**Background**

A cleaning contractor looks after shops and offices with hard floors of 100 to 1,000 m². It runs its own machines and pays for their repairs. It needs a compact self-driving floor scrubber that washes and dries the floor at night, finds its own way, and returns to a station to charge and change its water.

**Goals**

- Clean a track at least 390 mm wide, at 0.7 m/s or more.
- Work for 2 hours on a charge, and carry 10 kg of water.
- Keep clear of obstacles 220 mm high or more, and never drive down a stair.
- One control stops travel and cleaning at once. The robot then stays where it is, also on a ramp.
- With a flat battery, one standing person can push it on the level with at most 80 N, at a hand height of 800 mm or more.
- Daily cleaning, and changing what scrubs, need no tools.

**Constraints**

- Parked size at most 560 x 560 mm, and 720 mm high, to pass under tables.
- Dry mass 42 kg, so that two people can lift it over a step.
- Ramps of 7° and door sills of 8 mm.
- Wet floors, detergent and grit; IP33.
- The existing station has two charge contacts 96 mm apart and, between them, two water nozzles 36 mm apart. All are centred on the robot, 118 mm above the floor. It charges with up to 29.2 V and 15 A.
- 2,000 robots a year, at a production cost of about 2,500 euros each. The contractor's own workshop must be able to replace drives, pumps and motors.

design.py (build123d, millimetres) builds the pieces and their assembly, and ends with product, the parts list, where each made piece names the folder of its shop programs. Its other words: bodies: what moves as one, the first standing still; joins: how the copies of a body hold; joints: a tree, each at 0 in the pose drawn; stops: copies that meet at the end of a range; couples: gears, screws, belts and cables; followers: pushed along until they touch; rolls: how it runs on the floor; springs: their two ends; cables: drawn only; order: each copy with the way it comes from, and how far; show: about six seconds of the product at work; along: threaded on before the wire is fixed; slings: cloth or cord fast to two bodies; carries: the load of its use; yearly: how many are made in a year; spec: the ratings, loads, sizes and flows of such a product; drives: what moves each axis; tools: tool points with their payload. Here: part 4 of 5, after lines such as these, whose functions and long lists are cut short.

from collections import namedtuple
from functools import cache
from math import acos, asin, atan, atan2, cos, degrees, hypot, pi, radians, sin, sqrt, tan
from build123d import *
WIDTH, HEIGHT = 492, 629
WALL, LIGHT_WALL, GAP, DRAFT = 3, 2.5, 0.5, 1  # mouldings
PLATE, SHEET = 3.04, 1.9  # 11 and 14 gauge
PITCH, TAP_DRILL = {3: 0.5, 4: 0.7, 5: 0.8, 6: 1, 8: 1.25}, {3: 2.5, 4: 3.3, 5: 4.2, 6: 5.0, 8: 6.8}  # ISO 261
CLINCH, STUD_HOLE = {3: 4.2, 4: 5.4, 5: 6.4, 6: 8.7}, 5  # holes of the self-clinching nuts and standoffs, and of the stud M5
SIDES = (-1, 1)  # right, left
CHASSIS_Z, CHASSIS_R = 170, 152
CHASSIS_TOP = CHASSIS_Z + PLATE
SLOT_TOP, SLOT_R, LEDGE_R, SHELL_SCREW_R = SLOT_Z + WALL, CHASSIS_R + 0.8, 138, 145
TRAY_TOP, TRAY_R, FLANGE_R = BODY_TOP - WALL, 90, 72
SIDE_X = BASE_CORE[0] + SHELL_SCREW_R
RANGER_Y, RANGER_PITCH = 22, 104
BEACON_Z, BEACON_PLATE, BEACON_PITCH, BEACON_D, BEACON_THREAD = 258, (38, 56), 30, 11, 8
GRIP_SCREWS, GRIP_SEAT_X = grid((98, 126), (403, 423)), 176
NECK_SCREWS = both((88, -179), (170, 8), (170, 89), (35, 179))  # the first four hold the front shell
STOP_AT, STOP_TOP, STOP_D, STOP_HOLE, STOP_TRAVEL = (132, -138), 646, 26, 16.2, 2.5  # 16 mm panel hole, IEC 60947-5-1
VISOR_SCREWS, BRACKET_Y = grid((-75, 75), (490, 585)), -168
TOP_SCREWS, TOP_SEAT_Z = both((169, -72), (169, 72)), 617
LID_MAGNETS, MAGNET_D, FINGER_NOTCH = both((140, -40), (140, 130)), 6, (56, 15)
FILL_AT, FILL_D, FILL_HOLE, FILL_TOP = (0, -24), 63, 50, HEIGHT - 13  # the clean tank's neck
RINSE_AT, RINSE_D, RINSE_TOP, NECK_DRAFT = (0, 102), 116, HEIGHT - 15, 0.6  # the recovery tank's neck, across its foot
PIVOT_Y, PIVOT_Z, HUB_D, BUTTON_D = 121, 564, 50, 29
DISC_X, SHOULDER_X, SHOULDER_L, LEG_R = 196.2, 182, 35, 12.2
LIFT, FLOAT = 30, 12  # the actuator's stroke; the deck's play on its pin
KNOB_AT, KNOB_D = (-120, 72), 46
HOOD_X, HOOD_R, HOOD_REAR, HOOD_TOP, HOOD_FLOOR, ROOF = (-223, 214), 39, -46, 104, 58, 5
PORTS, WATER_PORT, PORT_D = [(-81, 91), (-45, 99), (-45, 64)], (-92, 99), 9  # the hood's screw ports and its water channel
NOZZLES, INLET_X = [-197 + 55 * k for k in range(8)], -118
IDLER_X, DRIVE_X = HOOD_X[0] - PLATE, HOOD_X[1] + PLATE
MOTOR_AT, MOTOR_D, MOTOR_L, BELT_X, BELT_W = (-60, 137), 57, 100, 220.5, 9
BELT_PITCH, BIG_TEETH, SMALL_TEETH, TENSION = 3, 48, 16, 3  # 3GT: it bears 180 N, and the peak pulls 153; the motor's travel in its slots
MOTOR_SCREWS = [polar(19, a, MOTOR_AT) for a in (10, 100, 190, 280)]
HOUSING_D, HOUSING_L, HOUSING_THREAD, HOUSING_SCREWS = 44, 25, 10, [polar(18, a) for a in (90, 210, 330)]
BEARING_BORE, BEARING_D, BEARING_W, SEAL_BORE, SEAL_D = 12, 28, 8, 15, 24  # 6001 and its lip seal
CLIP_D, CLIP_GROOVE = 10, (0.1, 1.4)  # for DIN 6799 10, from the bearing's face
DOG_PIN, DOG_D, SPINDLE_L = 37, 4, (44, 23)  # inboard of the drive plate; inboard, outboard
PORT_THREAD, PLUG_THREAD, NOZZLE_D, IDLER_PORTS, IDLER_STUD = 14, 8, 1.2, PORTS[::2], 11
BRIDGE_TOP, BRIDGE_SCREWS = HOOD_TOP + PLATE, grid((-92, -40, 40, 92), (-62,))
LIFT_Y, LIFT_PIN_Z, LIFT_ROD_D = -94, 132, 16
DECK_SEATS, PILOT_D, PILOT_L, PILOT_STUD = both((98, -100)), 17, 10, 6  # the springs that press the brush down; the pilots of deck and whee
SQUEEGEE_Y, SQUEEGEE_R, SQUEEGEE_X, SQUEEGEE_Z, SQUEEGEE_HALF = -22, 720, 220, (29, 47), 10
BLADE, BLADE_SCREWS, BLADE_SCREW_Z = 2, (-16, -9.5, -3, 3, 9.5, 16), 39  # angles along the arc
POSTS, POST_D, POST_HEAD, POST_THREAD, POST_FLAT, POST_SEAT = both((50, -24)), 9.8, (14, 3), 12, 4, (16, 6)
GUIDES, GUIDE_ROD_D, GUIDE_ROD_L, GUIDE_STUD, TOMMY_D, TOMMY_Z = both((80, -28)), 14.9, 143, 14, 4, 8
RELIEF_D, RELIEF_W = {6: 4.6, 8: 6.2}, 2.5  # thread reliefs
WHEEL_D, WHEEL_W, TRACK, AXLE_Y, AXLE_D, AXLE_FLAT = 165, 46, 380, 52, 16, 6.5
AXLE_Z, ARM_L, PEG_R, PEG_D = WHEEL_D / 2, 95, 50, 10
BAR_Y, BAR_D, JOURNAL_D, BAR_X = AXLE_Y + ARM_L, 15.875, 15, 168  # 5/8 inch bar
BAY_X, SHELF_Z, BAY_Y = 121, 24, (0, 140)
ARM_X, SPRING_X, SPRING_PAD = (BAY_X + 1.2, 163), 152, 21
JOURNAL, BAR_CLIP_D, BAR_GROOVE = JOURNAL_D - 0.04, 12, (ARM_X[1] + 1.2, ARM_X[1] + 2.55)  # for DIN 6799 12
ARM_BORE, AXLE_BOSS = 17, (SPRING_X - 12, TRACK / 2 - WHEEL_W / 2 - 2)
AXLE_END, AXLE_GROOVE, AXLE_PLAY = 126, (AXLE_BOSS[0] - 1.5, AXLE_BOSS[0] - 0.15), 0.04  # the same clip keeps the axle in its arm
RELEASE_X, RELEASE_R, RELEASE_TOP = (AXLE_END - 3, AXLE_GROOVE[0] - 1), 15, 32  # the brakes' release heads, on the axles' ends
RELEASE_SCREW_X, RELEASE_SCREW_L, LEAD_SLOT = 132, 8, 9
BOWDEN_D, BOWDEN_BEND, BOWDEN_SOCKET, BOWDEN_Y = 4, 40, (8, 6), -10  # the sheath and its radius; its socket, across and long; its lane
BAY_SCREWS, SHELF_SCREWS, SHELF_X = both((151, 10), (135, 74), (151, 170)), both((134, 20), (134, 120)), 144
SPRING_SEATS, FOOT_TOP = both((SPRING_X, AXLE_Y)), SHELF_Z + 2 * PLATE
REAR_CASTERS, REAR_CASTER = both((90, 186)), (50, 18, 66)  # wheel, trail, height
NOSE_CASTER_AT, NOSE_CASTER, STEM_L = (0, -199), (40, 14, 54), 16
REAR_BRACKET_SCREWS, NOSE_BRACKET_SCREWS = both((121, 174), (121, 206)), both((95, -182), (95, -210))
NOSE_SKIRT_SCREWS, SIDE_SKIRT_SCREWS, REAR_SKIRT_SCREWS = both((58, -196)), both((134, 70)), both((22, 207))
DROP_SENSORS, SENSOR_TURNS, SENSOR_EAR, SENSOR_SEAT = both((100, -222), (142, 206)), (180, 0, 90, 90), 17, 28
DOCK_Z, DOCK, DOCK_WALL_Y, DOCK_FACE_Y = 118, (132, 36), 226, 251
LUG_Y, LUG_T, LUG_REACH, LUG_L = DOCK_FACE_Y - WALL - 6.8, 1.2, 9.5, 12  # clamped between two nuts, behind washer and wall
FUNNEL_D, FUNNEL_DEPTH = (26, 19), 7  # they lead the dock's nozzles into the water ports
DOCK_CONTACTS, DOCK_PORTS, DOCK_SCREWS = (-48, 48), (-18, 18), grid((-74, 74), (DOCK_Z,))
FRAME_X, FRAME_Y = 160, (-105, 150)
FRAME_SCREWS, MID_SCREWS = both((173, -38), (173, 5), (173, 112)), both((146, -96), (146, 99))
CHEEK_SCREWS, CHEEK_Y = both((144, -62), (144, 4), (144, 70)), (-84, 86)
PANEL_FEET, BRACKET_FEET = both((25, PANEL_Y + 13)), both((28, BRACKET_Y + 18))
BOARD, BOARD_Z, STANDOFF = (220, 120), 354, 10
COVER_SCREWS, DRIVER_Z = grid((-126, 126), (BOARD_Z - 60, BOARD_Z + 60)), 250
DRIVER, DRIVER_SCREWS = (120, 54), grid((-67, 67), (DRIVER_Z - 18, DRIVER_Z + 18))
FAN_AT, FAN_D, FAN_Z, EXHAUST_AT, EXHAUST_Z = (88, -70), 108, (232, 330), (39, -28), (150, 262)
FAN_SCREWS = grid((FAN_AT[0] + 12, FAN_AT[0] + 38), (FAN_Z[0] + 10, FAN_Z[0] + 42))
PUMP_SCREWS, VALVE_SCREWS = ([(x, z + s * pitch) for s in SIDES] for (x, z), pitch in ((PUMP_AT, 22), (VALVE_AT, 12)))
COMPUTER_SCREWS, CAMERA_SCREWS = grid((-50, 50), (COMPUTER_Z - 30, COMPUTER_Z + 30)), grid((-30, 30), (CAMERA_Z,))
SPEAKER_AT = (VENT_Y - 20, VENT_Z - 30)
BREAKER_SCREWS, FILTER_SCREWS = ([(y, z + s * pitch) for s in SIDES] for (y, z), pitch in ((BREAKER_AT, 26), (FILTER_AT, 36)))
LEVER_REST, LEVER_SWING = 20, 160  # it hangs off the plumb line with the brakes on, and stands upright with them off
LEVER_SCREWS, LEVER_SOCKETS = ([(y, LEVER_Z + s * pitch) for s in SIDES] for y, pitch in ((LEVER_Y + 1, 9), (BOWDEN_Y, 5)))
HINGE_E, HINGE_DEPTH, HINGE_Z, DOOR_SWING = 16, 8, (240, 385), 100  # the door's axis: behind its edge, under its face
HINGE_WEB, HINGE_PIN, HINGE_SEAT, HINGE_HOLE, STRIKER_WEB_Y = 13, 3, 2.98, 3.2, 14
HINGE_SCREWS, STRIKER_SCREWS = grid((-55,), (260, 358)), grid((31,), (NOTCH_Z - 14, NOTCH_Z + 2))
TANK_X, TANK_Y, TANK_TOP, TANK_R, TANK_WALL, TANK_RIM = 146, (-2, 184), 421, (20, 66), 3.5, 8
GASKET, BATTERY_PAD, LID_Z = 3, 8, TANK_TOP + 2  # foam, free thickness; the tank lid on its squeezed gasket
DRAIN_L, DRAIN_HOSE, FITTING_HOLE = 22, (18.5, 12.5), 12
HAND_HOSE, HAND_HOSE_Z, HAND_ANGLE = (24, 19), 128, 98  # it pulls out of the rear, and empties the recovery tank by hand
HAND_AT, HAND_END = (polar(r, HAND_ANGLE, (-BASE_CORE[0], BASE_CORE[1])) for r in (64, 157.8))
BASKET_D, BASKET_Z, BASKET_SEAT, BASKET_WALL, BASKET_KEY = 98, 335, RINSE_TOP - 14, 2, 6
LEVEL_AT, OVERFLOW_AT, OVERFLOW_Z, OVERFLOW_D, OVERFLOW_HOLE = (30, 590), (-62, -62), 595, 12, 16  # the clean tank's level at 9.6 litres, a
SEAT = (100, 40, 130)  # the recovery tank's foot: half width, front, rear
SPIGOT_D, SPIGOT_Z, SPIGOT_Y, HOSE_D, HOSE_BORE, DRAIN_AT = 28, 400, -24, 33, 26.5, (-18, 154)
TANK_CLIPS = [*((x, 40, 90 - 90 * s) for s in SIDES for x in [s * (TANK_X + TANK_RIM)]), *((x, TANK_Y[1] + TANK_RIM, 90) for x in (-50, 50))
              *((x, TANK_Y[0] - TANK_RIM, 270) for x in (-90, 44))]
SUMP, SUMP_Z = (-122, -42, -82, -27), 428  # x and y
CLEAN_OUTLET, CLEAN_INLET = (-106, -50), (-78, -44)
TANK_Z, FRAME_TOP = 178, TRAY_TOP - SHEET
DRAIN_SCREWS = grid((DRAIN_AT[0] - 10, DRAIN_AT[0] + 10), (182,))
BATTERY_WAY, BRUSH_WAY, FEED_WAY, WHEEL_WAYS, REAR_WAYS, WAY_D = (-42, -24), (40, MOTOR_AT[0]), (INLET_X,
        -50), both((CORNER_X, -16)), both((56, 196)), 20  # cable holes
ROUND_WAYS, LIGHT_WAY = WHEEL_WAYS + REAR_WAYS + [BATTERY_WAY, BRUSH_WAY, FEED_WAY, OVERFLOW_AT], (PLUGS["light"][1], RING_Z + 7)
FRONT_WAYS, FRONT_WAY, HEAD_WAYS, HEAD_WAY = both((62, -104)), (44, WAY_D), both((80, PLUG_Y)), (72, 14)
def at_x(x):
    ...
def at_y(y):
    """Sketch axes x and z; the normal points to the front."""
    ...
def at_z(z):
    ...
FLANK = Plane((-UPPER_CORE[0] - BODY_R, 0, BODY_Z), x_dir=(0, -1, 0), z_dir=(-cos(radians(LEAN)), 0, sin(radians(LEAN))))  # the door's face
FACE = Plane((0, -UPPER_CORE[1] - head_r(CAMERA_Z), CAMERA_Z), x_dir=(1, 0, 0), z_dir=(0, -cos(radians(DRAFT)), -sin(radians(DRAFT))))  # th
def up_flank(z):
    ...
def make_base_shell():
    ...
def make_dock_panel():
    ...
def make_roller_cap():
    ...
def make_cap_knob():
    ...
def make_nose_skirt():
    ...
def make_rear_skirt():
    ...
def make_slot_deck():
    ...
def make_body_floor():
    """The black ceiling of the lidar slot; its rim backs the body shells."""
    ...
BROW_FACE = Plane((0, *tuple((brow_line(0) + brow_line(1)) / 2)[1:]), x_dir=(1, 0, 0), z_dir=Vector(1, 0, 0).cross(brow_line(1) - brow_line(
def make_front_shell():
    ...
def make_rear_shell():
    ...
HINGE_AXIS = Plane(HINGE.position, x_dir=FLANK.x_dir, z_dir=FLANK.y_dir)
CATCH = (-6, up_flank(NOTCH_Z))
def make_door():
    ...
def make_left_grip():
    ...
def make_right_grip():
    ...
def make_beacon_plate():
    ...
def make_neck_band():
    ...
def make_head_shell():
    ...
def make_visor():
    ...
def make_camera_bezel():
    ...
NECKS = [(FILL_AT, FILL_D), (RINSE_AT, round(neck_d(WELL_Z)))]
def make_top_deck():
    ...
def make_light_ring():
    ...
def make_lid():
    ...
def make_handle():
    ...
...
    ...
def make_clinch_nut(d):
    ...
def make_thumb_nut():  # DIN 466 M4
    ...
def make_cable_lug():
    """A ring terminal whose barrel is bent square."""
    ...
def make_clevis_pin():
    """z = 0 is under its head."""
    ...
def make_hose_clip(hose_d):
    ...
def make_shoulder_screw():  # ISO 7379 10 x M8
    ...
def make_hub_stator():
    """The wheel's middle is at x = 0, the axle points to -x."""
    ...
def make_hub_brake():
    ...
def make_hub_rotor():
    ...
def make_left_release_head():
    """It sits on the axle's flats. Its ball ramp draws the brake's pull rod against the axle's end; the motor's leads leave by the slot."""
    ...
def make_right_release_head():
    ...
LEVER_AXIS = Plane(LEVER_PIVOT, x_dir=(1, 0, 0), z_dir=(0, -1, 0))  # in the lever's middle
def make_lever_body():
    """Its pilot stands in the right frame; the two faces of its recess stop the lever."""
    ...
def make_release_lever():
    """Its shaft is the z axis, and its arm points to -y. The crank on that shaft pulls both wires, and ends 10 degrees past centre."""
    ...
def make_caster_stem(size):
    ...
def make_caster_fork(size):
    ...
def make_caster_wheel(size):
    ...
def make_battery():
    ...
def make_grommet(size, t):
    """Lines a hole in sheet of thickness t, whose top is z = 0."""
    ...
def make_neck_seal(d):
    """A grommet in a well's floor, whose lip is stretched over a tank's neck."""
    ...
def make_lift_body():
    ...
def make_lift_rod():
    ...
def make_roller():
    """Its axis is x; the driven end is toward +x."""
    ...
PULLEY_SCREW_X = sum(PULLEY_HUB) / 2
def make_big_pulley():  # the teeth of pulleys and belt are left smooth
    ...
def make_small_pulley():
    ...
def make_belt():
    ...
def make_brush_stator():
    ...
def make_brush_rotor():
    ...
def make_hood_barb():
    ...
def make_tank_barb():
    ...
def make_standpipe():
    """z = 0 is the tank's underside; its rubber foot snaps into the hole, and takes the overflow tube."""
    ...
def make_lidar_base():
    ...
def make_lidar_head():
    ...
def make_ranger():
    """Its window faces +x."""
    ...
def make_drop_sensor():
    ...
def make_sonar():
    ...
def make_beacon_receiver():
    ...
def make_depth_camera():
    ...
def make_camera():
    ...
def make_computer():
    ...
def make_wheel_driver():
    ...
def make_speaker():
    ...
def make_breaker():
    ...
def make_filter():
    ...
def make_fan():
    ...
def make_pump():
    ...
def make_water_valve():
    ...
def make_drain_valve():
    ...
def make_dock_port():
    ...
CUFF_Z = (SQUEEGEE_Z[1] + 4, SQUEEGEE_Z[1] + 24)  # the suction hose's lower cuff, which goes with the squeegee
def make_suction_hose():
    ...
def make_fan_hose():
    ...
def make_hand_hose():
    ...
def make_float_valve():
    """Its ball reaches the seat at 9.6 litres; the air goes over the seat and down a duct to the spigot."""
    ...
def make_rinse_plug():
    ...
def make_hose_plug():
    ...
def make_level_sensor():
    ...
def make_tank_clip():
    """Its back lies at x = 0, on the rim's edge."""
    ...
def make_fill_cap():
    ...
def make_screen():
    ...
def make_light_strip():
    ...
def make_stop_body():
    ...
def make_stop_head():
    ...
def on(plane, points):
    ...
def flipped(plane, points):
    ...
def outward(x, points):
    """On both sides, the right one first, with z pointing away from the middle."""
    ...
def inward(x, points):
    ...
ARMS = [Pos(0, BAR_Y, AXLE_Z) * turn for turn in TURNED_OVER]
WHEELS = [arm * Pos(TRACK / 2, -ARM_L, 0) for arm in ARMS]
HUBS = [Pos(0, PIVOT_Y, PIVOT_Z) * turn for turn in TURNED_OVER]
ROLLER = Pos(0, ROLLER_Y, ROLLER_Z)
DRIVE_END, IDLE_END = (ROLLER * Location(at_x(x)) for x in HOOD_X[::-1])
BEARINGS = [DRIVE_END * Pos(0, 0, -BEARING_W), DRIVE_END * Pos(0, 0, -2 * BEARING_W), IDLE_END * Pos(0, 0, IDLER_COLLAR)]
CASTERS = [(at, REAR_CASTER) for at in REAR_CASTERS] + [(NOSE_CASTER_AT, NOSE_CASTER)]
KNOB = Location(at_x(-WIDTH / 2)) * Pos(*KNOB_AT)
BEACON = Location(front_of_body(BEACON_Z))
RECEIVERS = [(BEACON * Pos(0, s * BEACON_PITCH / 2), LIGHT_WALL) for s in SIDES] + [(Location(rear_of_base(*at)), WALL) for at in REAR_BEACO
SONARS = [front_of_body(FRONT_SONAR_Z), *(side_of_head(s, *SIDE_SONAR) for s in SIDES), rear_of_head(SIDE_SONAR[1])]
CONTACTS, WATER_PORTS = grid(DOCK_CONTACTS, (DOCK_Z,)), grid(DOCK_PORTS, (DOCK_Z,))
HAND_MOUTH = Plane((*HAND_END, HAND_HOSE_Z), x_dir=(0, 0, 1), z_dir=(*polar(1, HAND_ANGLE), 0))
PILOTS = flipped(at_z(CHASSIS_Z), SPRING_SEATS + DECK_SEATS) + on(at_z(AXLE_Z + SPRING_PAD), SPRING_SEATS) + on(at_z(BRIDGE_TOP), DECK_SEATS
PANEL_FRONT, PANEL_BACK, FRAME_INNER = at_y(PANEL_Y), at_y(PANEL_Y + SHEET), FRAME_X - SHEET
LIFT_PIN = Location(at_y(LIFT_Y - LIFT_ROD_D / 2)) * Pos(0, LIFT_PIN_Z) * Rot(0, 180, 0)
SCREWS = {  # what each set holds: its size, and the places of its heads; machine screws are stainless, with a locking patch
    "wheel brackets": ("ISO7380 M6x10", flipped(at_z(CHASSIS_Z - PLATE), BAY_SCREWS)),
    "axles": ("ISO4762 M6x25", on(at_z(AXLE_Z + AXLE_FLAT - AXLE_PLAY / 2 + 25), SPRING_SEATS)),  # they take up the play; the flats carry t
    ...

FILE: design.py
NUTS = [  # self-clinching: the sheet, the thread, and the places, with z pointing away from the sheet
    ("Chassis plate-1", 4, flipped(at_z(CHASSIS_Z), CHASSIS_NUTS)),
    ("Chassis plate-1", 5, flipped(at_z(CHASSIS_Z), FRAME_SCREWS + PANEL_FEET) + on(at_z(CHASSIS_TOP), NOSE_BRACKET_SCREWS)),
    ("Chassis plate-1", 6, on(at_z(CHASSIS_TOP), BAY_SCREWS + SPRING_SEATS + DECK_SEATS)),
    ("Rear bracket-1", 4, on(at_y(DOCK_WALL_Y - PLATE), DOCK_SCREWS) + on(at_z(REAR_CASTER[2] + PLATE), REAR_SKIRT_SCREWS)),
    ("Rear bracket-1", 5, flipped(at_z(CHASSIS_Z - PLATE), REAR_BRACKET_SCREWS)),
    ("Nose bracket-1", 4, on(at_z(NOSE_CASTER[2] + PLATE), NOSE_SKIRT_SCREWS)),
    ("Battery shelf-1", 4, on(at_z(SHELF_Z + PLATE), SIDE_SKIRT_SCREWS)),
    ("Panel-1", 4, flipped(PANEL_BACK, COVER_SCREWS + DRIVER_SCREWS)),
    ("Panel-1", 5, flipped(at_z(FRAME_TOP - SHEET), BRACKET_FEET)),
    ("Right frame-1", 4, on(at_x(-FRAME_INNER), BREAKER_SCREWS + FILTER_SCREWS)),
    ("Hinge bracket-1", 4, flipped(at_x(-FRAME_X - SHEET), HINGE_SCREWS)),
    ("Door striker-1", 4, flipped(at_x(-FRAME_X - SHEET), STRIKER_SCREWS)),
    ("Mid tray-1", 4, flipped(at_z(FRAME_TOP), NECK_SCREWS)),
    ("Camera bracket-1", 3, on(at_y(BRACKET_Y), COMPUTER_SCREWS)),
    *((f"{hand} {sheet}-1", size, [p for p in places if p.position.X * s > 0]) for s, hand in zip(SIDES, ("Right", "Left"))
      for sheet, size, places in (
        ("wheel bracket", 5, on(at_z(FOOT_TOP), SHELF_SCREWS)),
        ("frame", 3, inward(FRAME_INNER, GRIP_SCREWS)),
        ("frame", 5, flipped(at_z(FRAME_TOP - SHEET), MID_SCREWS + CHEEK_SCREWS)),
        ("cheek", 4, flipped(at_z(TOP_SEAT_Z - PLATE), TOP_SCREWS)))),
]
HOSE_CLIPS = {"Suction hose-1": on(at_y(SPIGOT_Y + 11), SPIGOTS[:1]), "Suction cuff-1": on(at_z(CUFF_Z[0] + 4), [(0, SQUEEGEE_Y)]),
              "Fan hose-1": on(at_y(SPIGOT_Y + 11), SPIGOTS[1:]) + on(at_z(FAN_Z[1] + 4), [FAN_AT]),
              "Exhaust hose-1": on(at_z(EXHAUST_Z[1] - 14), [EXHAUST_AT])}
SCREW_KINDS = {"ISO7380": "Button screw", "ISO4762": "Cap screw", "ISO4026": "Set screw", "TAPPING": "Tapping screw"}


def screw_name(size):
    return f"{SCREW_KINDS[size.split()[0]]} {size.split()[1]}"


def screws(size):
    return [place * make_screw(size) for kind, places in SCREWS.values() if kind == size for place in places]


def held(name):
    """The names of one set's screws."""
    size, places = SCREWS[name]
    before = sum(len(p) for kind, p in list(SCREWS.values())[:list(SCREWS).index(name)] if kind == size)
    return [f"{screw_name(size)}-{before + k + 1}" for k in range(len(places))]


def nuts(size):
    return [place * make_clinch_nut(size) for _, d, places in NUTS if d == size for place in places]


def clinched(sheet):
    """The names and places of one sheet's nuts."""
    rows = {size: [(name, place) for name, d, places in NUTS if d == size for place in places] for size in CLINCH}
    return [(f"Clinch nut M{size}-{n}", place) for size, row in rows.items() for n, (name, place) in enumerate(row, 1) if name == sheet]


def copies(places, shape):
    return [place * shape for place in places]


if __name__ == "__main__":
    assembly = Compound(children=[
        make_chassis_plate(),  # Chassis plate-1
        *copies(on(at_z(CHASSIS_TOP), ROUND_WAYS), make_grommet((WAY_D, WAY_D), PLATE)),  # Round grommet
        *copies(on(at_z(CHASSIS_TOP), FRONT_WAYS), make_grommet(FRONT_WAY, PLATE)),  # Chassis grommet
        *copies(PILOTS, make_ring(PILOT_D, 6.4, 0, PILOT_L)),  # Spring pilot
        make_left_wheel_bracket(),  # Left wheel bracket-1
        make_right_wheel_bracket(),  # Right wheel bracket-1
        make_battery_shelf(),  # Battery shelf-1
        make_rear_bracket(),  # Rear bracket-1
        make_nose_bracket(),  # Nose bracket-1
        Location(at_x(0)) * Pos(BAR_Y, AXLE_Z) * make_pivot_bar(),  # Pivot bar-1
        *copies(outward(BAR_GROOVE[0] + 0.025, [(BAR_Y, AXLE_Z)]), make_clip(BAR_CLIP_D, 23, 1.3)),  # Bar clip
        *copies(ARMS, make_wheel_arm()),  # Wheel arm
        *copies(outward(ARM_X[0], [(BAR_Y, AXLE_Z)]) + inward(ARM_X[1], [(BAR_Y, AXLE_Z)]), make_bush(JOURNAL_D + 0.04, ARM_BORE, 11, 23)),  # Arm bush
        *copies(on(at_z(AXLE_Z + SPRING_PAD), SPRING_SEATS), make_wheel_spring()),  # Wheel spring
        *copies(WHEELS, make_hub_stator()),  # Hub motor stator
        *copies(WHEELS, make_hub_brake()),  # Hub motor brake
        *copies(WHEELS, make_hub_rotor()),  # Hub motor wheel
        *copies([p * Rot(0, 0, 90) for p in outward(AXLE_GROOVE[0] + 0.025, [(AXLE_Y, AXLE_Z)])], make_clip(BAR_CLIP_D, 23, 1.3)),  # Axle clip
        make_right_release_head(),  # Right release head-1
        make_left_release_head(),  # Left release head-1
        *copies(on(Plane.XY, REAR_CASTERS), make_caster_stem(REAR_CASTER)),  # Rear caster stem
        *copies(on(Plane.XY, REAR_CASTERS), make_caster_fork(REAR_CASTER)),  # Rear caster fork
        *copies(on(at_z(REAR_CASTER[0] / 2), [(x, y + REAR_CASTER[1]) for x, y in REAR_CASTERS]), make_caster_wheel(REAR_CASTER)),  # Rear caster wheel
        Pos(*NOSE_CASTER_AT) * make_caster_stem(NOSE_CASTER),  # Nose caster stem-1
        Pos(*NOSE_CASTER_AT) * make_caster_fork(NOSE_CASTER),  # Nose caster fork-1
        Pos(*NOSE_CASTER_AT) * Pos(0, NOSE_CASTER[1], NOSE_CASTER[0] / 2) * make_caster_wheel(NOSE_CASTER),  # Nose caster wheel-1
        *[Pos(*at, size[2] + PLATE) * make_lock_nut(10) for at, size in CASTERS],  # Caster nut
        make_battery(),  # Battery-1
        Pos(0, SEAT[1] - 10, CHASSIS_Z - BATTERY_PAD) * make_battery_pad(),  # Battery pad-1
        make_dock_block(),  # Dock block-1
        *copies(flipped(at_y(DOCK_FACE_Y), CONTACTS), make_charge_contact()),  # Charge contact
        *copies(on(at_y(DOCK_FACE_Y - WALL), CONTACTS), make_ring(12, 6.4, 0, 1.6)),  # Contact washer
        *copies(on(at_y(DOCK_FACE_Y - WALL - 1.6), CONTACTS), make_nut(6, 10, 5.2)),  # Backing nut
        *copies(on(at_y(LUG_Y), CONTACTS), make_cable_lug()),  # Cable lug
        *copies(on(at_y(LUG_Y - LUG_T), CONTACTS), make_lock_nut(6)),  # Contact nut
        *copies(flipped(at_y(DOCK_FACE_Y - FUNNEL_DEPTH), WATER_PORTS), make_dock_port()),  # Dock port
        *copies(on(at_y(DOCK_FACE_Y - FUNNEL_DEPTH - WALL), WATER_PORTS), make_nut(14, 19, 4)),  # Port nut
        make_drain_valve(),  # Drain valve-1
        Pos(*DRAIN_AT) * make_ring(*DRAIN_HOSE, DOCK_Z + 14, CHASSIS_Z - 3),  # Drain hose-1
        *copies([Pos(*DRAIN_AT, z) for z in (DOCK_Z + 15, TANK_Z - DRAIN_L + 1.5)], make_hose_clip(DRAIN_HOSE[0])),  # Drain clip
        make_hand_hose(),  # Hand hose-1
        Pos(*HAND_AT, TANK_Z - DRAIN_L + 2.5) * make_hose_clip(HAND_HOSE[0]),  # Hand hose clip-1
        Location(HAND_MOUTH) * make_hose_plug(),  # Hose plug-1
        *copies(on(at_z(CHASSIS_TOP), GUIDES), make_guide_bush()),  # Guide bush
        make_lift_body(),  # Lift actuator body-1
        make_lift_rod(),  # Lift actuator rod-1
        LIFT_PIN * make_clevis_pin(),  # Lift pin-1
        LIFT_PIN * Pos(0, 0, LIFT_ROD_D + 0.225) * Rot(0, 0, 90) * make_clip(5, 11, 0.7),  # Lift clip-1
        make_hood(),  # Hood-1
        make_hopper(),  # Hopper-1
        make_pickup_lip(),  # Pickup lip-1
        make_idler_plate(),  # Idler plate-1
        *copies(flipped(at_x(IDLER_X), IDLER_PORTS), make_thumb_nut()),  # Thumb nut
        make_drive_plate(),  # Drive plate-1
        make_deck_bridge(),  # Deck bridge-1
        *copies(on(at_z(BRIDGE_TOP), GUIDES), make_guide_rod()),  # Guide rod
        *copies(flipped(at_z(HOOD_TOP), GUIDES), make_lock_nut(8)),  # Guide nut
        *copies(on(at_z(HOOD_TOP), DECK_SEATS), make_pin(PILOT_STUD, 20)),  # Pilot stud
        *copies(on(at_z(BRIDGE_TOP + PILOT_L), DECK_SEATS), make_lock_nut(6)),  # Pilot nut
        *copies(on(at_z(BRIDGE_TOP), DECK_SEATS), make_deck_spring()),  # Deck spring
        *copies(on(at_z(BRIDGE_TOP), POSTS), make_post_bush()),  # Post bush
        *copies(on(at_z(SQUEEGEE_Z[1]), POSTS), make_squeegee_post()),  # Squeegee post
        *copies(on(at_z(SQUEEGEE_Z[1]), POSTS), make_squeegee_spring()),  # Squeegee spring
        make_squeegee_holder(),  # Squeegee holder-1
        make_front_blade(),  # Front blade-1
        make_rear_blade(),  # Rear blade-1
        make_front_strip(),  # Front strip-1
        make_rear_strip(),  # Rear strip-1
        *copies([Location(radial(a, -SQUEEGEE_HALF - BLADE - SHEET)) * Rot(180, 0, 0) for a in BLADE_SCREWS], make_lock_nut(4)),  # Blade nut
        Pos(INLET_X, WATER_PORT[0], HOOD_TOP) * make_hood_barb(),  # Hood barb-1
        DRIVE_END * Rot(0, 180, 0) * make_bearing_housing(),  # Bearing housing-1
        *copies(BEARINGS, make_ring(17.1, BEARING_BORE, 0, BEARING_W)),  # Bearing inner ring
        *copies(BEARINGS, make_ring(BEARING_D, 17.3, 0, BEARING_W)),  # Bearing outer ring
        DRIVE_END * make_ring(SEAL_D, SEAL_BORE, -HOUSING_L, 7 - HOUSING_L),  # Lip seal-1
        DRIVE_END * make_spindle(),  # Spindle-1
        ROLLER * Location(at_y(14)) * Pos(HOOD_X[1] - DOG_PIN, 0) * make_pin(DOG_D, 28),  # Dog pin-1
        *copies([DRIVE_END * Pos(0, 0, CLIP_GROOVE[0] + 0.05), IDLE_END * Pos(0, 0, IDLER_GROOVE[0] + 0.05)], make_clip(CLIP_D, 20, 1.2)),  # Bearing clip
        IDLE_END * make_idler_axle(),  # Idler axle-1
        ROLLER * make_roller(),  # Roller-1
        ROLLER * make_big_pulley(),  # Roller pulley-1
        Pos(0, *MOTOR_AT) * make_small_pulley(),  # Motor pulley-1
        make_belt(),  # Belt-1
        make_belt_guard(),  # Belt guard-1
        make_brush_stator(),  # Brush motor stator-1
        make_brush_rotor(),  # Brush motor rotor-1
        flipped(at_x(HOOD_X[0]), [KNOB_AT])[0] * make_pin(5, 18),  # Cap stud-1
        make_roller_cap(),  # Roller cap-1
        KNOB * make_cap_knob(),  # Cap knob-1
        KNOB * Pos(0, 0, 12) * make_ring(6, 5, -6, 0),  # Knob insert-1
        make_nose_skirt(),  # Nose skirt-1
        make_rear_skirt(),  # Rear skirt-1
        *copies([Pos(*at) * Rot(0, 0, turn) for at, turn in zip(DROP_SENSORS, SENSOR_TURNS)], make_drop_sensor()),  # Drop sensor
        make_base_shell(),  # Base shell-1
        make_dock_panel(),  # Dock panel-1
        make_slot_deck(),  # Slot deck-1

        make_lidar_base(),  # Lidar base-1
        make_lidar_head(),  # Lidar head-1
        *copies([Pos(s * SIDE_X, RANGER_Y, SLOT_TOP) * Rot(0, 0, 90 - 90 * s) for s in SIDES], make_ranger()),  # Side ranger
        make_body_floor(),  # Body floor-1
        make_panel(),  # Panel-1
        make_fan(),  # Fan-1
        make_pump(),  # Pump-1
        make_water_valve(),  # Water valve-1
        make_wheel_driver(),  # Wheel driver-1
        *copies(on(PANEL_BACK, STANDOFFS), make_ring(CLINCH[3], 3, 0, STANDOFF)),  # Standoff
        Location(BOARD_PLANE) * make_control_board(),  # Control board-1
        make_board_cover(),  # Board cover-1
        make_recovery_tank(),  # Recovery tank-1
        make_float_valve(),  # Float valve-1
        on(at_y(TANK_Y[0] + TANK_WALL), SPIGOTS[1:])[0] * make_ring(23.1, 19, 0, 9.5),  # Float sleeve-1
        make_tank_gasket(),  # Tank gasket-1
        make_tank_lid(),  # Tank lid-1
        on(at_y(RINSE_AT[1] - BASKET_D / 2 - 2), SPIGOTS[:1])[0] * make_ring(23.1, 20, 0, RINSE_AT[1] - BASKET_D / 2 + 8),  # Inlet tube-1
        make_debris_basket(),  # Debris basket-1
        Pos(*RINSE_AT, RINSE_TOP) * make_rinse_plug(),  # Rinse plug-1
        *copies([Pos(x, y) * Rot(0, 0, a) for x, y, a in TANK_CLIPS], make_tank_clip()),  # Tank clip
        make_suction_hose(),  # Suction hose-1
        Pos(0, SQUEEGEE_Y) * make_ring(HOSE_D, HOSE_BORE, *CUFF_Z),  # Suction cuff-1
        make_fan_hose(),  # Fan hose-1
        Pos(*EXHAUST_AT) * make_ring(HOSE_D, HOSE_BORE, EXHAUST_Z[0], EXHAUST_Z[1] - 1),  # Exhaust hose-1
        *copies(sum(HOSE_CLIPS.values(), []), make_hose_clip(HOSE_D)),  # Hose clip
        make_left_frame(),  # Left frame-1
        make_right_frame(),  # Right frame-1
        *copies([Pos(x, 0, 0) for x, _ in FRAME_SCREWS[:2]], make_front_foot_strap()),  # Front foot strap
        *copies([Pos(x, 0, 0) for x, _ in FRAME_SCREWS[:2]], make_rear_foot_strap()),  # Rear foot strap
        make_breaker(),  # Breaker-1
        make_filter(),  # Water filter-1
        make_lever_body(),  # Release lever body-1
        Location(LEVER_AXIS) * Rot(0, 0, -LEVER_REST) * make_release_lever(),  # Release lever-1
        make_door_striker(),  # Door striker-1
        make_hinge_bracket(),  # Hinge bracket-1
        Location(FLANK) * make_door(),  # Door-1
        *copies([Location(HINGE_AXIS.offset(up_flank(z) - 4 + 2 * s)) for z, s in zip(HINGE_Z, (-0.2, 0.2))], make_pin(HINGE_PIN, 8)),  # Door pin
        make_mid_tray(),  # Mid tray-1
        *copies(on(at_z(TRAY_TOP), HEAD_WAYS), make_grommet(HEAD_WAY, SHEET)),  # Tray grommet
        make_front_shell(),  # Front shell-1
        make_rear_shell(),  # Rear shell-1
        make_left_grip(),  # Left grip-1
        make_right_grip(),  # Right grip-1
        Location(BROW_FACE) * make_depth_camera(),  # Depth camera-1
        *copies([Location(p) for p in SONARS], make_sonar()),  # Sonar
        BEACON * make_beacon_plate(),  # Beacon plate-1
        *copies([place for place, _ in RECEIVERS], make_beacon_receiver()),  # Beacon receiver
        *copies([place * Pos(0, 0, -wall - 3) for place, wall in RECEIVERS], make_nut(BEACON_THREAD, 11, 3)),  # Beacon nut
        make_neck_band(),  # Neck band-1
        make_head_shell(),  # Head shell-1
        make_left_cheek(),  # Left cheek-1
        make_right_cheek(),  # Right cheek-1
        *copies(outward(FRAME_X, [SPEAKER_AT]), make_speaker()),  # Speaker
        make_camera_bracket(),  # Camera bracket-1
        make_camera(),  # Camera-1
        make_computer(),  # Computer-1
        make_visor(),  # Visor-1
        Location(FACE.offset(-0.4)) * make_camera_bezel(),  # Camera bezel-1
        make_clean_tank(),  # Clean tank-1
        *copies(flipped(at_z(SUMP_Z), [CLEAN_OUTLET, CLEAN_INLET]), make_tank_barb()),  # Tank barb
        make_level_sensor(),  # Level sensor-1
        Pos(*OVERFLOW_AT, SUMP_Z) * make_standpipe(),  # Standpipe-1
        Pos(*FILL_AT, FILL_TOP) * make_fill_cap(),  # Fill cap-1
        make_top_deck(),  # Top deck-1
        Pos(*FILL_AT) * make_neck_seal(NECKS[0][1]),  # Fill seal-1
        Pos(*RINSE_AT) * make_neck_seal(NECKS[1][1]),  # Rinse seal-1
        make_light_strip(),  # Light strip-1
        make_light_ring(),  # Light ring-1
        make_screen(),  # Screen-1
        Pos(*STOP_AT) * make_stop_body(),  # Stop button body-1
        Pos(*STOP_AT) * make_stop_head(),  # Stop button head-1
        Pos(*STOP_AT, HEIGHT - 2 * WALL - 4) * make_nut(16, 19, 4),  # Stop button nut-1
        make_lid(),  # Lid-1
        *copies(on(at_z(HEIGHT - WALL - 6), LID_MAGNETS) + on(at_z(HEIGHT - WALL - 3), LID_MAGNETS) + on(FLANK.offset(-7), [CATCH]), make_pin(MAGNET_D, 3)),  # Magnet
        HUBS[1] * make_left_hub_base(),  # Left hub base-1
        HUBS[1] * make_right_hub_base(),  # Right hub base-1
        *copies([hub * Location(at_x(SHOULDER_X)) for hub in HUBS], make_lock_spring()),  # Lock spring
        *copies([hub * Location(at_x(DISC_X)) for hub in HUBS], make_lock_disc()),  # Lock disc
        *copies(HUBS, make_hub()),  # Hub
        *copies(inward(BUSH_X, [(PIVOT_Y, PIVOT_Z)]), make_bush(10.04, HUB_BORE, 11, 18)),  # Hub bush
        *copies([hub * Location(at_x(SHOULDER_X)) for hub in HUBS], make_shoulder_screw()),  # Shoulder screw
        *copies(HUBS, make_lock_button()),  # Lock button
        *copies(HUBS, make_hub_cap()),  # Hub cap
        make_handle(),  # Handle-1
        make_handle_sleeve(),  # Handle sleeve-1
        *nuts(6),  # Clinch nut M6
        *nuts(5),  # Clinch nut M5
        *nuts(4),  # Clinch nut M4
        *nuts(3),  # Clinch nut M3
        *screws("ISO7380 M6x10"),  # Button screw M6x10
        *screws("ISO7380 M6x16"),  # Button screw M6x16
        *screws("ISO4762 M6x25"),  # Cap screw M6x25
        *screws("ISO7380 M5x8"),  # Button screw M5x8
        *screws("ISO7380 M5x10"),  # Button screw M5x10
        *screws("ISO7380 M5x12"),  # Button screw M5x12
        *screws("ISO7380 M5x30"),  # Button screw M5x30
        *screws("ISO4026 M5x5"),  # Set screw M5x5
        *screws("ISO7380 M4x6"),  # Button screw M4x6
        *screws("ISO7380 M4x8"),  # Button screw M4x8
        *screws("ISO7380 M4x10"),  # Button screw M4x10
        *screws("ISO7380 M4x12"),  # Button screw M4x12
        *screws("ISO7380 M4x16"),  # Button screw M4x16
        *screws("ISO7380 M4x20"),  # Button screw M4x20
        *screws("ISO7380 M4x35"),  # Button screw M4x35
        *screws("ISO4026 M4x8"),  # Set screw M4x8
        *screws("ISO4026 M4x20"),  # Set screw M4x20
        *screws("ISO7380 M3x5"),  # Button screw M3x5
        *screws("ISO7380 M3x6"),  # Button screw M3x6
        *screws("ISO7380 M3x8"),  # Button screw M3x8
        *screws("ISO4762 M3x20"),  # Cap screw M3x20
        *screws("TAPPING 2.9x9.5"),  # Tapping screw 2.9x9.5
        *screws("TAPPING 3.5x13"),  # Tapping screw 3.5x13
    ])


# ---------------------------------------------------------------- the product

WHITE, BLACK, STEEL, STAINLESS, GREY = "#e9eaec plastic", "#141416 plastic", "black paint", "stainless steel", "dark grey plastic"
X, Y, Z = (Vector(*v) for v in ((1, 0, 0), (0, 1, 0), (0, 0, 1)))
HANDS = ("right", "left")


def made(material, finish, *names, **words):
    return {name: {"folder": name.lower().replace(" ", "_"), "material": material, "finish": finish, **words} for name in names}


def bought(what, finish, grams, **words):
    return {"bought": what, "finish": finish, "grams": grams, **words}


def thread(d, pitch, start, end, male=False):
    return {"male": male, "d": d, "pitch": pitch, "from": list(start), "to": list(end)}


def tapped_along(plane, points, d, depth):
    return [thread(d, PITCH[d], plane.from_local_coords((*p, 0)), plane.from_local_coords((*p, depth))) for p in points]


def named(piece, *numbers):
    return [f"{piece}-{n}" for n in numbers]


def put(names, way=None, travel=30, **words):
    return {"put": [names] if isinstance(names, str) else list(names), **({"from": list(way), "travel": travel} if way is not None else {}), **words}


def along_axes(placed, travel):
    """The steps that put in (name, place) pairs, each along its own axis."""
    ways = {}
    for copy, place in placed:
        ways.setdefault(tuple(round(v, 4) for v in Plane(place).z_dir), []).append(copy)
    return [put(names, way, travel) for way, names in ways.items()]


def drive_in(name, part=slice(None), well=0):
    size, places = SCREWS[name]
    return along_axes(list(zip(held(name), places))[part], float(size.split("x")[1]) + 4 + well)


def with_nuts(sheet):
    return [put(sheet), *along_axes(clinched(sheet), 5)]


def group(name, way, travel, *steps):
    return [{"group": name, "steps": list(steps)}, put(f"@{name}", way, travel)]


def hinge(name, on, at, axis, limits=None, **words):
    return {"name": name, "type": "hinge", "on": on, "moves": name, "at": list(at), "axis": list(axis),
            **({"range": limits} if limits else {}), **words}


def slide(name, on, at, axis, limits, **words):
    return {**hinge(name, on, at, axis, limits, **words), "type": "slide"}


HUB_MOTOR = "brushless hub motor 6.5 inch 24 V 150 W with encoder, spring-applied brake 8 N m 8 W with hand release, polyurethane tyre"
RELEASE_LEVER = "locking lever for two Bowden cables, over centre, 12 mm stroke, die-cast case, with an NC switch 24 V 1 A"
BRUSH_MOTOR = "brushless motor 57 mm 24 V 140 W 3000 rpm with built-in driver"
ACTUATOR = f"linear actuator 24 V 15 W 200 N, self-locking, {LIFT} mm stroke, with limit switches"
STRETCH_HOSE = "polyurethane stretch hose with cuffs for 28 mm spigots"
LIDAR, STOP = "2D lidar 5 V 2 W, its head turned by a built-in motor", "emergency stop button 16 mm, latching, 2 NC"
SWIVEL = {size: f"swivel caster {size[0]} mm with M10 stem, polyurethane wheel" for size in (REAR_CASTER, NOSE_CASTER)}

PIECES = {
    **made("PC-ABS", WHITE, "Base shell", "Dock panel", "Roller cap", "Cap knob", "Front shell", "Rear shell", "Door", "Left grip",
           "Right grip", "Beacon plate", "Head shell", "Top deck", "Lid", "Hub cap"),
    **made("PC-ABS", BLACK, "Slot deck", "Body floor", "Neck band", "Camera bezel"),
    **made("PC-ABS V0", BLACK, "Dock block"),
    **made("PC-ABS V0", GREY, "Board cover"),
    **made("PC-ABS", "#e08a12 plastic", "Lock button"),
    **made("PC", "#060608 plastic", "Visor"),
    **made("PC", "#2fb4f5 plastic", "Light ring"),
    **made("PP", BLACK, "Nose skirt", "Rear skirt", "Belt guard"),
    **made("PP", "#7d848a plastic", "Hopper", "Debris basket"),
    **made("PP-GF30", "#7d848a plastic", "Recovery tank", "Tank lid"),  # their walls bear the fan's 20 kPa
    **made("HDPE", "#cfe0e8 plastic", "Clean tank"),
    **made("mild steel S235", STEEL, "Chassis plate", "Left wheel bracket", "Right wheel bracket", "Battery shelf",
           "Rear bracket", "Nose bracket", "Left frame", "Right frame"),
    **made("mild steel S235", "zinc steel", "Mid tray", "Left cheek", "Right cheek", "Panel", "Camera bracket", "Hinge bracket", "Door striker",
           "Front foot strap", "Rear foot strap"),
    **made("stainless steel 304", STAINLESS, "Idler plate", "Drive plate", "Deck bridge", "Front strip", "Rear strip", "Lock disc", "Handle"),
    **made("stainless steel 303", STAINLESS, "Pivot bar", "Spindle", "Idler axle"),
    **made("stainless steel 303", STAINLESS, "Guide rod", threads=[thread(8, 1.25, (0, 0, -RELIEF_W), (0, 0, -GUIDE_STUD), True)]),
    **made("stainless steel 303", STAINLESS, "Squeegee post", threads=[thread(5, 0.8, (0, 0, 0), (0, 0, POST_THREAD))]),
    **made("aluminium 6061-T6", "aluminium", "Bearing housing"),
    **made("aluminium 6063-T6", "aluminium", "Hood"),
    **made("aluminium A380", "aluminium", "Wheel arm"),
    **made("aluminium A380", STEEL, "Squeegee holder"),
    **made("aluminium A380", "#e9eaec paint", "Hub", "Left hub base", "Right hub base"),
    **made("acetal (POM)", "white plastic", "Guide bush", "Post bush"),
    **made("brass C360", "nickel", "Charge contact"),
    **made("rubber NR", "black rubber", "Front blade", "Rear blade"),
    **made("rubber EPDM", "black rubber", "Pickup lip"),
    **made("foam", "black foam", "Tank gasket", "Battery pad"),
    **made("stainless steel 304", STAINLESS, "Wheel spring", "Lock spring", "Deck spring", "Squeegee spring"),
    **made("FR4", "green", "Control board"),
    "Hub motor stator": bought(HUB_MOTOR, "steel", 1200),
    "Hub motor brake": bought(HUB_MOTOR, "steel", 350),
    "Hub motor wheel": bought(HUB_MOTOR, GREY, 1400),
    **{f"{hand.title()} release head": bought(f"hand release head for a {BOWDEN_D} mm Bowden cable, ball ramp 15 to 1 with return spring, {hand} hand",
                                              "aluminium", 50, threads=tapped_along(at_z(AXLE_Z - RELEASE_R), [(s * RELEASE_SCREW_X, AXLE_Y)], 4, RELEASE_SCREW_L))
       for s, hand in zip(SIDES, HANDS)},
    "Release lever body": bought(RELEASE_LEVER, "aluminium", 70, threads=tapped_along(at_x(-FRAME_X), LEVER_SCREWS, 4, -10)),
    "Release lever": bought(RELEASE_LEVER, "#e08a12 paint", 20),
    **{f"{where} caster {part}": bought(SWIVEL[size], finish, round(grams * size[0] / 50), **words) for where,
       size in (("Rear", REAR_CASTER), ("Nose", NOSE_CASTER))
       for part, finish, grams, words in (("stem", "zinc steel", 45,
               {"threads": [thread(10, 1.5, (0, 0, size[2]), (0, 0, size[2] + STEM_L), True)]}), ("fork", STEEL, 60, {}), ("wheel", GREY, 45, {}))},
    "Battery": bought("LiFePO4 battery 25.6 V 30 Ah with protection board, thermistor and a reverse-blocked charge port fused 20 A", "#23466e plastic", 7200),
    "Brush motor stator": bought(BRUSH_MOTOR, STEEL, 870, threads=tapped_along(at_x(HOOD_X[1]), MOTOR_SCREWS, 4, -8)),
    "Brush motor rotor": bought(BRUSH_MOTOR, "steel", 230),
    "Lift actuator body": bought(ACTUATOR, "aluminium", 380),
    "Lift actuator rod": bought(ACTUATOR, STAINLESS, 70),
    **{f"{name} grommet": bought(f"EPDM snap-in grommet {size[0]} x {size[1]}", "black rubber", grams, material="rubber EPDM")
       for name, size, grams in (("Round", (WAY_D, WAY_D), 1), ("Chassis", FRONT_WAY, 2), ("Tray", HEAD_WAY, 3))},
    **{f"{name} seal": bought(f"EPDM lip grommet for a {d} mm pipe", "black rubber", round(d / 12), material="rubber EPDM")
       for name, (_, d) in zip(("Fill", "Rinse"), NECKS)},
    "Spring pilot": bought(f"nylon spacer {PILOT_D} x 6.4 x {PILOT_L}", BLACK, 2.2, material="PA6"),
    "Handle sleeve": bought("heat-shrink grip sleeve for 25 mm tube", "#a4a8ad plastic", 30, material="TPE"),
    "Cable lug": bought("ring terminal M6 for 4 mm2, bent 90 degrees, tinned copper", "tin", 2),
    "Arm bush": bought("flanged polymer plain bearing 15 x 17 x 12", GREY, 1.2, material="acetal (POM)"),
    "Hub bush": bought("flanged polymer plain bearing 10 x 12 x 12", GREY, 0.9, material="acetal (POM)"),
    "Roller": bought("scrubbing roller 74 x 433, nylon tufts on a PP core", "#3a3d42 plastic", 480, material="PP"),
    "Roller pulley": bought(f"timing pulley 3GT, {BIG_TEETH} teeth, bore 12", "aluminium", 50,
                            threads=[thread(4, 0.7, (PULLEY_SCREW_X, 13, 0), (PULLEY_SCREW_X, 6, 0))]),
    "Motor pulley": bought(f"timing pulley 3GT, {SMALL_TEETH} teeth, bore 8 with a flat", "steel", 11),
    "Belt": bought("timing belt 285-3GT-9", "black rubber", 7, material="rubber CR"),
    "Lip seal": bought("shaft seal 15 x 24 x 7, NBR", "black rubber", 4, material="rubber NBR"),
    "Hood barb": bought("stainless hose barb M3 for 6 mm tube", STAINLESS, 3, threads=[thread(3, 0.5, (0, 0, 0), (0, 0, -2.8), True)]),
    "Tank barb": bought("barbed EPDM tank fitting for a 12 mm hole and 6 mm tube", BLACK, 3, material="rubber EPDM"),
    "Dock port": bought("self-closing water coupling 8 mm, bulkhead M14 x 1", GREY, 6, material="acetal (POM)",
                        threads=[thread(14, 1, (0, 0, 0), (0, 0, -14), True)]),
    "Port nut": bought("panel nut M14 x 1", GREY, 1.5, threads=[thread(14, 1, (0, 0, 0), (0, 0, 4))]),
    "Fan": bought("brushless bypass suction fan 24 V 250 W 20 kPa with driver, silencer and rubber-mounted foot",
                  GREY, 1100, threads=tapped_along(PANEL_BACK, FAN_SCREWS, 4, -9)),
    "Pump": bought("diaphragm pump 24 V 5 W, 300 ml/min", BLACK, 140, threads=tapped_along(PANEL_BACK, PUMP_SCREWS, 4, -9)),
    "Water valve": bought("solenoid valve 24 V 4 W, normally closed", BLACK, 80, threads=tapped_along(PANEL_BACK, VALVE_SCREWS, 4, -9)),
    "Drain valve": bought("motorised drain valve 24 V 5 W", BLACK, 150, threads=tapped_along(at_z(REAR_CASTER[2] + PLATE), DRAIN_SCREWS, 4, 9)),
    "Water filter": bought("water strainer with shut-off tap on its inlet and clear bowl, panel mount", "#b9d3de plastic", 55),
    "Float valve": bought("ball float shut-off in a strainer cage", "#e8e4d0 plastic", 35, material="PP"),
    "Float sleeve": bought("EPDM sealing sleeve 19 x 23", "black rubber", 1.5, material="rubber EPDM"),
    "Inlet tube": bought("EPDM tube 20 x 1.5", "black rubber", 8, material="rubber EPDM"),
    "Standpipe": bought("overflow standpipe 12 mm with an EPDM foot for a 16 mm hole", BLACK, 12, material="rubber EPDM"),
    "Hand hose": bought("polyurethane stretch hose 19 mm with cuffs, 0.6 m pulled out", GREY, 40, material="TPU", tube=HAND_HOSE[0], flexible=True),
    "Hose plug": bought("EPDM plug with grip for 19 mm hose", "black rubber", 6, material="rubber EPDM"),
    "Drain hose": bought("EPDM hose 12.5 x 3", "black rubber", 6, material="rubber EPDM"),
    "Suction hose": bought(STRETCH_HOSE, GREY, 63, material="TPU", tube=HOSE_D, flexible=True),
    "Suction cuff": bought(STRETCH_HOSE, GREY, 7, material="TPU"),
    "Fan hose": bought("EPDM elbow hose for 28 mm spigots", "black rubber", 40, material="rubber EPDM", tube=HOSE_D),
    "Exhaust hose": bought("EPDM hose for 28 mm spigots", "black rubber", 40, material="rubber EPDM"),
    **{f"{name} clip": bought(f"spring band hose clip {d:g} mm, stainless", STAINLESS, grams, flexible=True) for name,
       d, grams in (("Hose", HOSE_D, 7), ("Drain", DRAIN_HOSE[0], 4), ("Hand hose", HAND_HOSE[0], 5))},
    "Rinse plug": bought(f"steel-cored EPDM plug with grip for a {PLUG_BORE} mm bore", "black rubber", 110, material="rubber EPDM"),
    "Level sensor": bought("capacitive level sensor 5 V, self-adhesive", BLACK, 5),
    "Lift pin": bought("clevis pin 6 x 20 with a groove for DIN 6799 5, stainless", STAINLESS, 5),
    "Door pin": bought("grooved pin ISO 8741 3 x 8, stainless", STAINLESS, 0.4),
    "Tank clip": bought("stainless spring clip for an 8 mm rim", STAINLESS, 3, flexible=True),
    "Fill cap": bought(f"vented plug with grip for a {FILL_HOLE} mm hole", "#2b6cb0 plastic", 20, material="TPE"),
    "Breaker": bought("DC circuit breaker and main switch 40 A 48 V", BLACK, 55),
    "Wheel driver": bought("two-channel servo driver 24 V 2 x 15 A, CAN", STEEL, 350),
    "Computer": bought("navigation computer 12 V 15 W with radio and heat sink", "aluminium", 260),
    "Screen": bought("7 inch touch screen 12 V 4 W", "#1f3f86 plastic", 240),
    "Camera": bought("colour and depth camera, USB 5 V 2 W", BLACK, 70, threads=tapped_along(at_y(BRACKET_Y), CAMERA_SCREWS, 3, 7)),
    "Depth camera": bought("depth camera module, USB 5 V 2 W", BLACK, 35),
    "Lidar base": bought(LIDAR, BLACK, 110),
    "Lidar head": bought(LIDAR, BLACK, 40),
    "Sonar": bought("ultrasonic sensor pair 5 V", WHITE, 14),
    "Beacon receiver": bought("infrared docking receiver 5 V, M8 x 1 barrel", "chrome", 5,
                              threads=[thread(BEACON_THREAD, 1, (0, 0, 0), (0, 0, -14), True)]),
    "Beacon nut": bought("panel nut M8 x 1", "nickel", 1.3, threads=[thread(BEACON_THREAD, 1, (0, 0, 0), (0, 0, 3))]),
    "Side ranger": bought("wall-following range sensor 5 V", BLACK, 35),
    "Drop sensor": bought("infrared drop sensor 5 V", BLACK, 4),
    "Speaker": bought("loudspeaker 4 ohm 3 W", BLACK, 25),
    "Light strip": bought("RGB LED strip 12 V 6 W, self-adhesive", WHITE, 25, flexible=True),
    "Stop button body": bought(STOP, WHITE, 14, threads=[thread(16, 1, (0, 0, HEIGHT - WALL), (0, 0, HEIGHT - WALL - 12), True)]),
    "Stop button head": bought(STOP, "#d0121a plastic", 6),
    "Stop button nut": bought("panel nut M16 x 1", BLACK, 2, threads=[thread(16, 1, (0, 0, 0), (0, 0, 4))]),
    "Shoulder screw": bought("shoulder screw ISO 7379 10 x M8 x 35", "steel", 36, threads=[thread(8, 1.25, (0, 0, 0), (0, 0, -13), True)]),
    **{name: {"bought": what} for name, what in (  # those on the deck are stainless, and its bearings sealed (2RS)
        ("Bar clip", "DIN6799 12"), ("Axle clip", "DIN6799 12"), ("Bearing clip", "DIN6799 10"), ("Lift clip", "DIN6799 5"), ("Caster nut", "ISO7040 M10"),
        ("Guide nut", "ISO7040 M8"), ("Pilot nut", "ISO7040 M6"), ("Backing nut", "ISO4032 M6"), ("Thumb nut", "DIN466 M4"),
        ("Contact nut", "ISO7040 M6"), ("Blade nut", "ISO10511 M4"), ("Contact washer", "ISO7089 M6"),
        ("Dog pin", "ISO2338 4x28"), ("Bearing inner ring", "BEARING 6001"), ("Bearing outer ring", "BEARING 6001"), ("Cap stud", "STUD M5x18"),
        ("Knob insert", "INSERT M5x6"), ("Standoff", f"STANDOFF M3x{STANDOFF}"), ("Pilot stud", "STUD M6x20"),
        ("Magnet", f"MAGNET {MAGNET_D}x3"))},
    **{f"Clinch nut M{size}": {"bought": f"CLINCH M{size}"} for size in CLINCH},
    **{screw_name(size): {"bought": size, "finish": STAINLESS} for size, _ in SCREWS.values()},
}

CASTER_PARTS = [("right caster", "Rear", 1), ("left caster", "Rear", 2), ("nose caster", "Nose", 1)]
BODIES = {
    "frame": ["Chassis plate-1"],
    **{f"{hand} arm": [f"Wheel arm-{n}", f"Hub motor stator-{n}", f"Hub motor brake-{n}", f"Axle clip-{n}", f"Spring pilot-{n + 4}",
                       *named("Arm bush", n, n + 2), held("axles")[n - 1], f"{hand.title()} release head-1", held("release heads")[n - 1]]
       for n, hand in enumerate(HANDS, 1)},
    **{f"{hand} wheel": [f"Hub motor wheel-{n}"] for n, hand in enumerate(HANDS, 1)},
    **{name: [f"{where} caster fork-{n}"] for name, where, n in CASTER_PARTS},
    **{f"{name} wheel": [f"{where} caster wheel-{n}"] for name, where, n in CASTER_PARTS},
    "lift": ["Lift actuator rod-1", "Lift pin-1", "Lift clip-1"],
    "deck": [*(f"{name}-1" for name in ("Hood", "Pickup lip", "Hopper", "Idler plate", "Drive plate", "Deck bridge", "Hood barb", "Bearing housing",
                                        "Lip seal", "Idler axle", "Belt", "Belt guard", "Brush motor stator", "Cap stud", "Roller cap", "Cap knob",
                                        "Knob insert")),
             *(f"{name}-{n}" for name in ("Guide rod", "Guide nut", "Post bush", "Pilot stud", "Pilot nut", "Thumb nut", "Bearing outer ring")
               for n in (1, 2)), *named("Spring pilot", 7, 8), "Bearing inner ring-3", "Bearing clip-2",
             *(s for name in ("idler axle", "idler studs", "drive plate", "brush motor", "bridge", "housing", "post bushes", "belt guard",
                              "water channel") for s in held(name))],
    "squeegee": [*(f"{name}-1" for name in ("Squeegee holder", "Front blade", "Rear blade", "Front strip", "Rear strip", "Suction cuff")), "Hose clip-2",
                 *named("Squeegee post", 1, 2), *named("Blade nut", *range(1, len(BLADE_SCREWS) + 1)), *held("blades"), *held("squeegee")],
    "roller": ["Roller-1", "Spindle-1", "Dog pin-1", "Roller pulley-1", "Bearing clip-1", *named("Bearing inner ring", 1, 2),
               "Bearing outer ring-3", *held("pulley")],
    "brush rotor": ["Brush motor rotor-1", "Motor pulley-1"],
    "lidar": ["Lidar head-1"],
    "door": ["Door-1", *named("Door pin", 1, 2), "Magnet-9"],
    "handle": ["Handle-1", "Handle sleeve-1", *named("Hub", 1, 2), *named("Hub bush", 1, 2), *named("Hub cap", 1, 2), *held("handle")],
    **{f"{hand} button": [f"Lock button-{n}"] for n, hand in enumerate(HANDS, 1)},
    **{f"{hand} lock": [f"Lock disc-{n}"] for n, hand in enumerate(HANDS, 1)},
    "stop button": ["Stop button head-1"],
    "release lever": ["Release lever-1"],
}

CLIPPED = [hose for hose, places in HOSE_CLIPS.items() for _ in places]
GROMMETS = {"Chassis plate-1": named("Round grommet", *range(1, len(ROUND_WAYS) + 1)) + named("Chassis grommet", 1, 2),
            "Mid tray-1": named("Tray grommet", 1, 2)}
JOINS = [
    *([nut, sheet, "press"] for sheet in dict.fromkeys(row[0] for row in NUTS) for nut, _ in clinched(sheet)),
    *([f"Pilot stud-{n}", "Deck bridge-1", "press"] for n in (1, 2)),
    ["Battery-1", "Battery shelf-1", "rests"], ["Battery pad-1", "Chassis plate-1", "glue"],  # the pad, squeezed by a quarter, holds the battery down
    *([name, sheet, "snap"] for sheet, names in GROMMETS.items() for name in names),
    *([f"Arm bush-{n}", f"Wheel arm-{2 - n % 2}", "press"] for n in range(1, 5)),
    ["Hopper-1", "Hood-1", "rests"], ["Cap stud-1", "Idler plate-1", "press"],
    ["Knob insert-1", "Cap knob-1", "press"],  # knurled, and set with heat
    # Bearings, seal and dog pin are located by shoulders, clips and the roller; the tolerance that makes their fit is left out
    *([f"Bearing outer ring-{n}", "Bearing housing-1", "press"] for n in (1, 2)),
    *([f"Bearing inner ring-{n}", "Spindle-1", "press"] for n in (1, 2)),
    ["Bearing inner ring-3", "Idler axle-1", "press"], ["Lip seal-1", "Bearing housing-1", "press"], ["Dog pin-1", "Spindle-1", "press"],
    ["Motor pulley-1", "Brush motor rotor-1", "glue"],  # retaining compound; the flat carries the torque
    *([f"Standoff-{n}", "Panel-1", "press"] for n in range(1, len(STANDOFFS) + 1)),
    ["Recovery tank-1", "Chassis plate-1", "rests"], ["Float sleeve-1", "Recovery tank-1", "press"], ["Float valve-1", "Float sleeve-1", "press"],
    ["Inlet tube-1", "Recovery tank-1", "press"], ["Debris basket-1", "Tank lid-1", "rests"], ["Rinse plug-1", "Tank lid-1", "press"],
    ["Hand hose-1", "Recovery tank-1", "press"], ["Hand hose clip-1", "Hand hose-1", "clamp"], ["Hose plug-1", "Hand hose-1", "press"],
    ["Tank gasket-1", "Tank lid-1", "press"],  # stretched over the lid's rib
    *([f"Tank clip-{n}", other, "clamp"] for n in range(1, len(TANK_CLIPS) + 1) for other in ("Recovery tank-1", "Tank lid-1")),
    ["Suction hose-1", "Recovery tank-1", "press"], ["Suction hose-1", "Suction cuff-1", "glue"], ["Suction cuff-1", "Squeegee holder-1", "press"],
    ["Fan hose-1", "Recovery tank-1", "press"], ["Fan hose-1", "Fan-1", "press"],
    ["Drain hose-1", "Drain valve-1", "press"], ["Drain hose-1", "Recovery tank-1", "press"], ["Exhaust hose-1", "Fan-1", "press"],
    *([f"Hose clip-{n}", hose, "clamp"] for n, hose in enumerate(CLIPPED, 1)), *([f"Drain clip-{n}", "Drain hose-1", "clamp"] for n in (1, 2)),
    *([f"Door pin-{n}", "Door-1", "press"] for n in (1, 2)), ["Magnet-9", "Door-1", "glue"],  # the pins' grooves are left smooth
    *([name, "Front shell-1", "glue"] for name in ("Depth camera-1", "Sonar-1", "Beacon plate-1")),
    *([f"Sonar-{n}", "Head shell-1", "glue"] for n in (2, 3, 4)),
    ["Camera bezel-1", "Visor-1", "glue"],
    ["Clean tank-1", "Mid tray-1", "rests"], *([f"Tank barb-{n}", "Clean tank-1", "snap"] for n in (1, 2)), ["Fill cap-1", "Clean tank-1", "press"],
    ["Standpipe-1", "Clean tank-1", "snap"], ["Level sensor-1", "Left cheek-1", "glue"],
    ["Fill seal-1", "Top deck-1", "snap"], ["Rinse seal-1", "Top deck-1", "snap"], ["Handle sleeve-1", "Handle-1", "press"],
    *([name, "Top deck-1", "glue"] for name in ("Light strip-1", "Light ring-1", "Screen-1")),
    *([f"Magnet-{n}", "Top deck-1" if n < 5 else "Lid-1", "glue"] for n in range(1, 9)),
    *([f"Magnet-{n}", f"Magnet-{n + 4}", "magnet"] for n in range(1, 5)),
    *([f"Hub bush-{n}", f"Hub-{n}", "press"] for n in (1, 2)), *([f"Hub cap-{n}", f"Hub-{n}", "glue"] for n in (1, 2)),
]
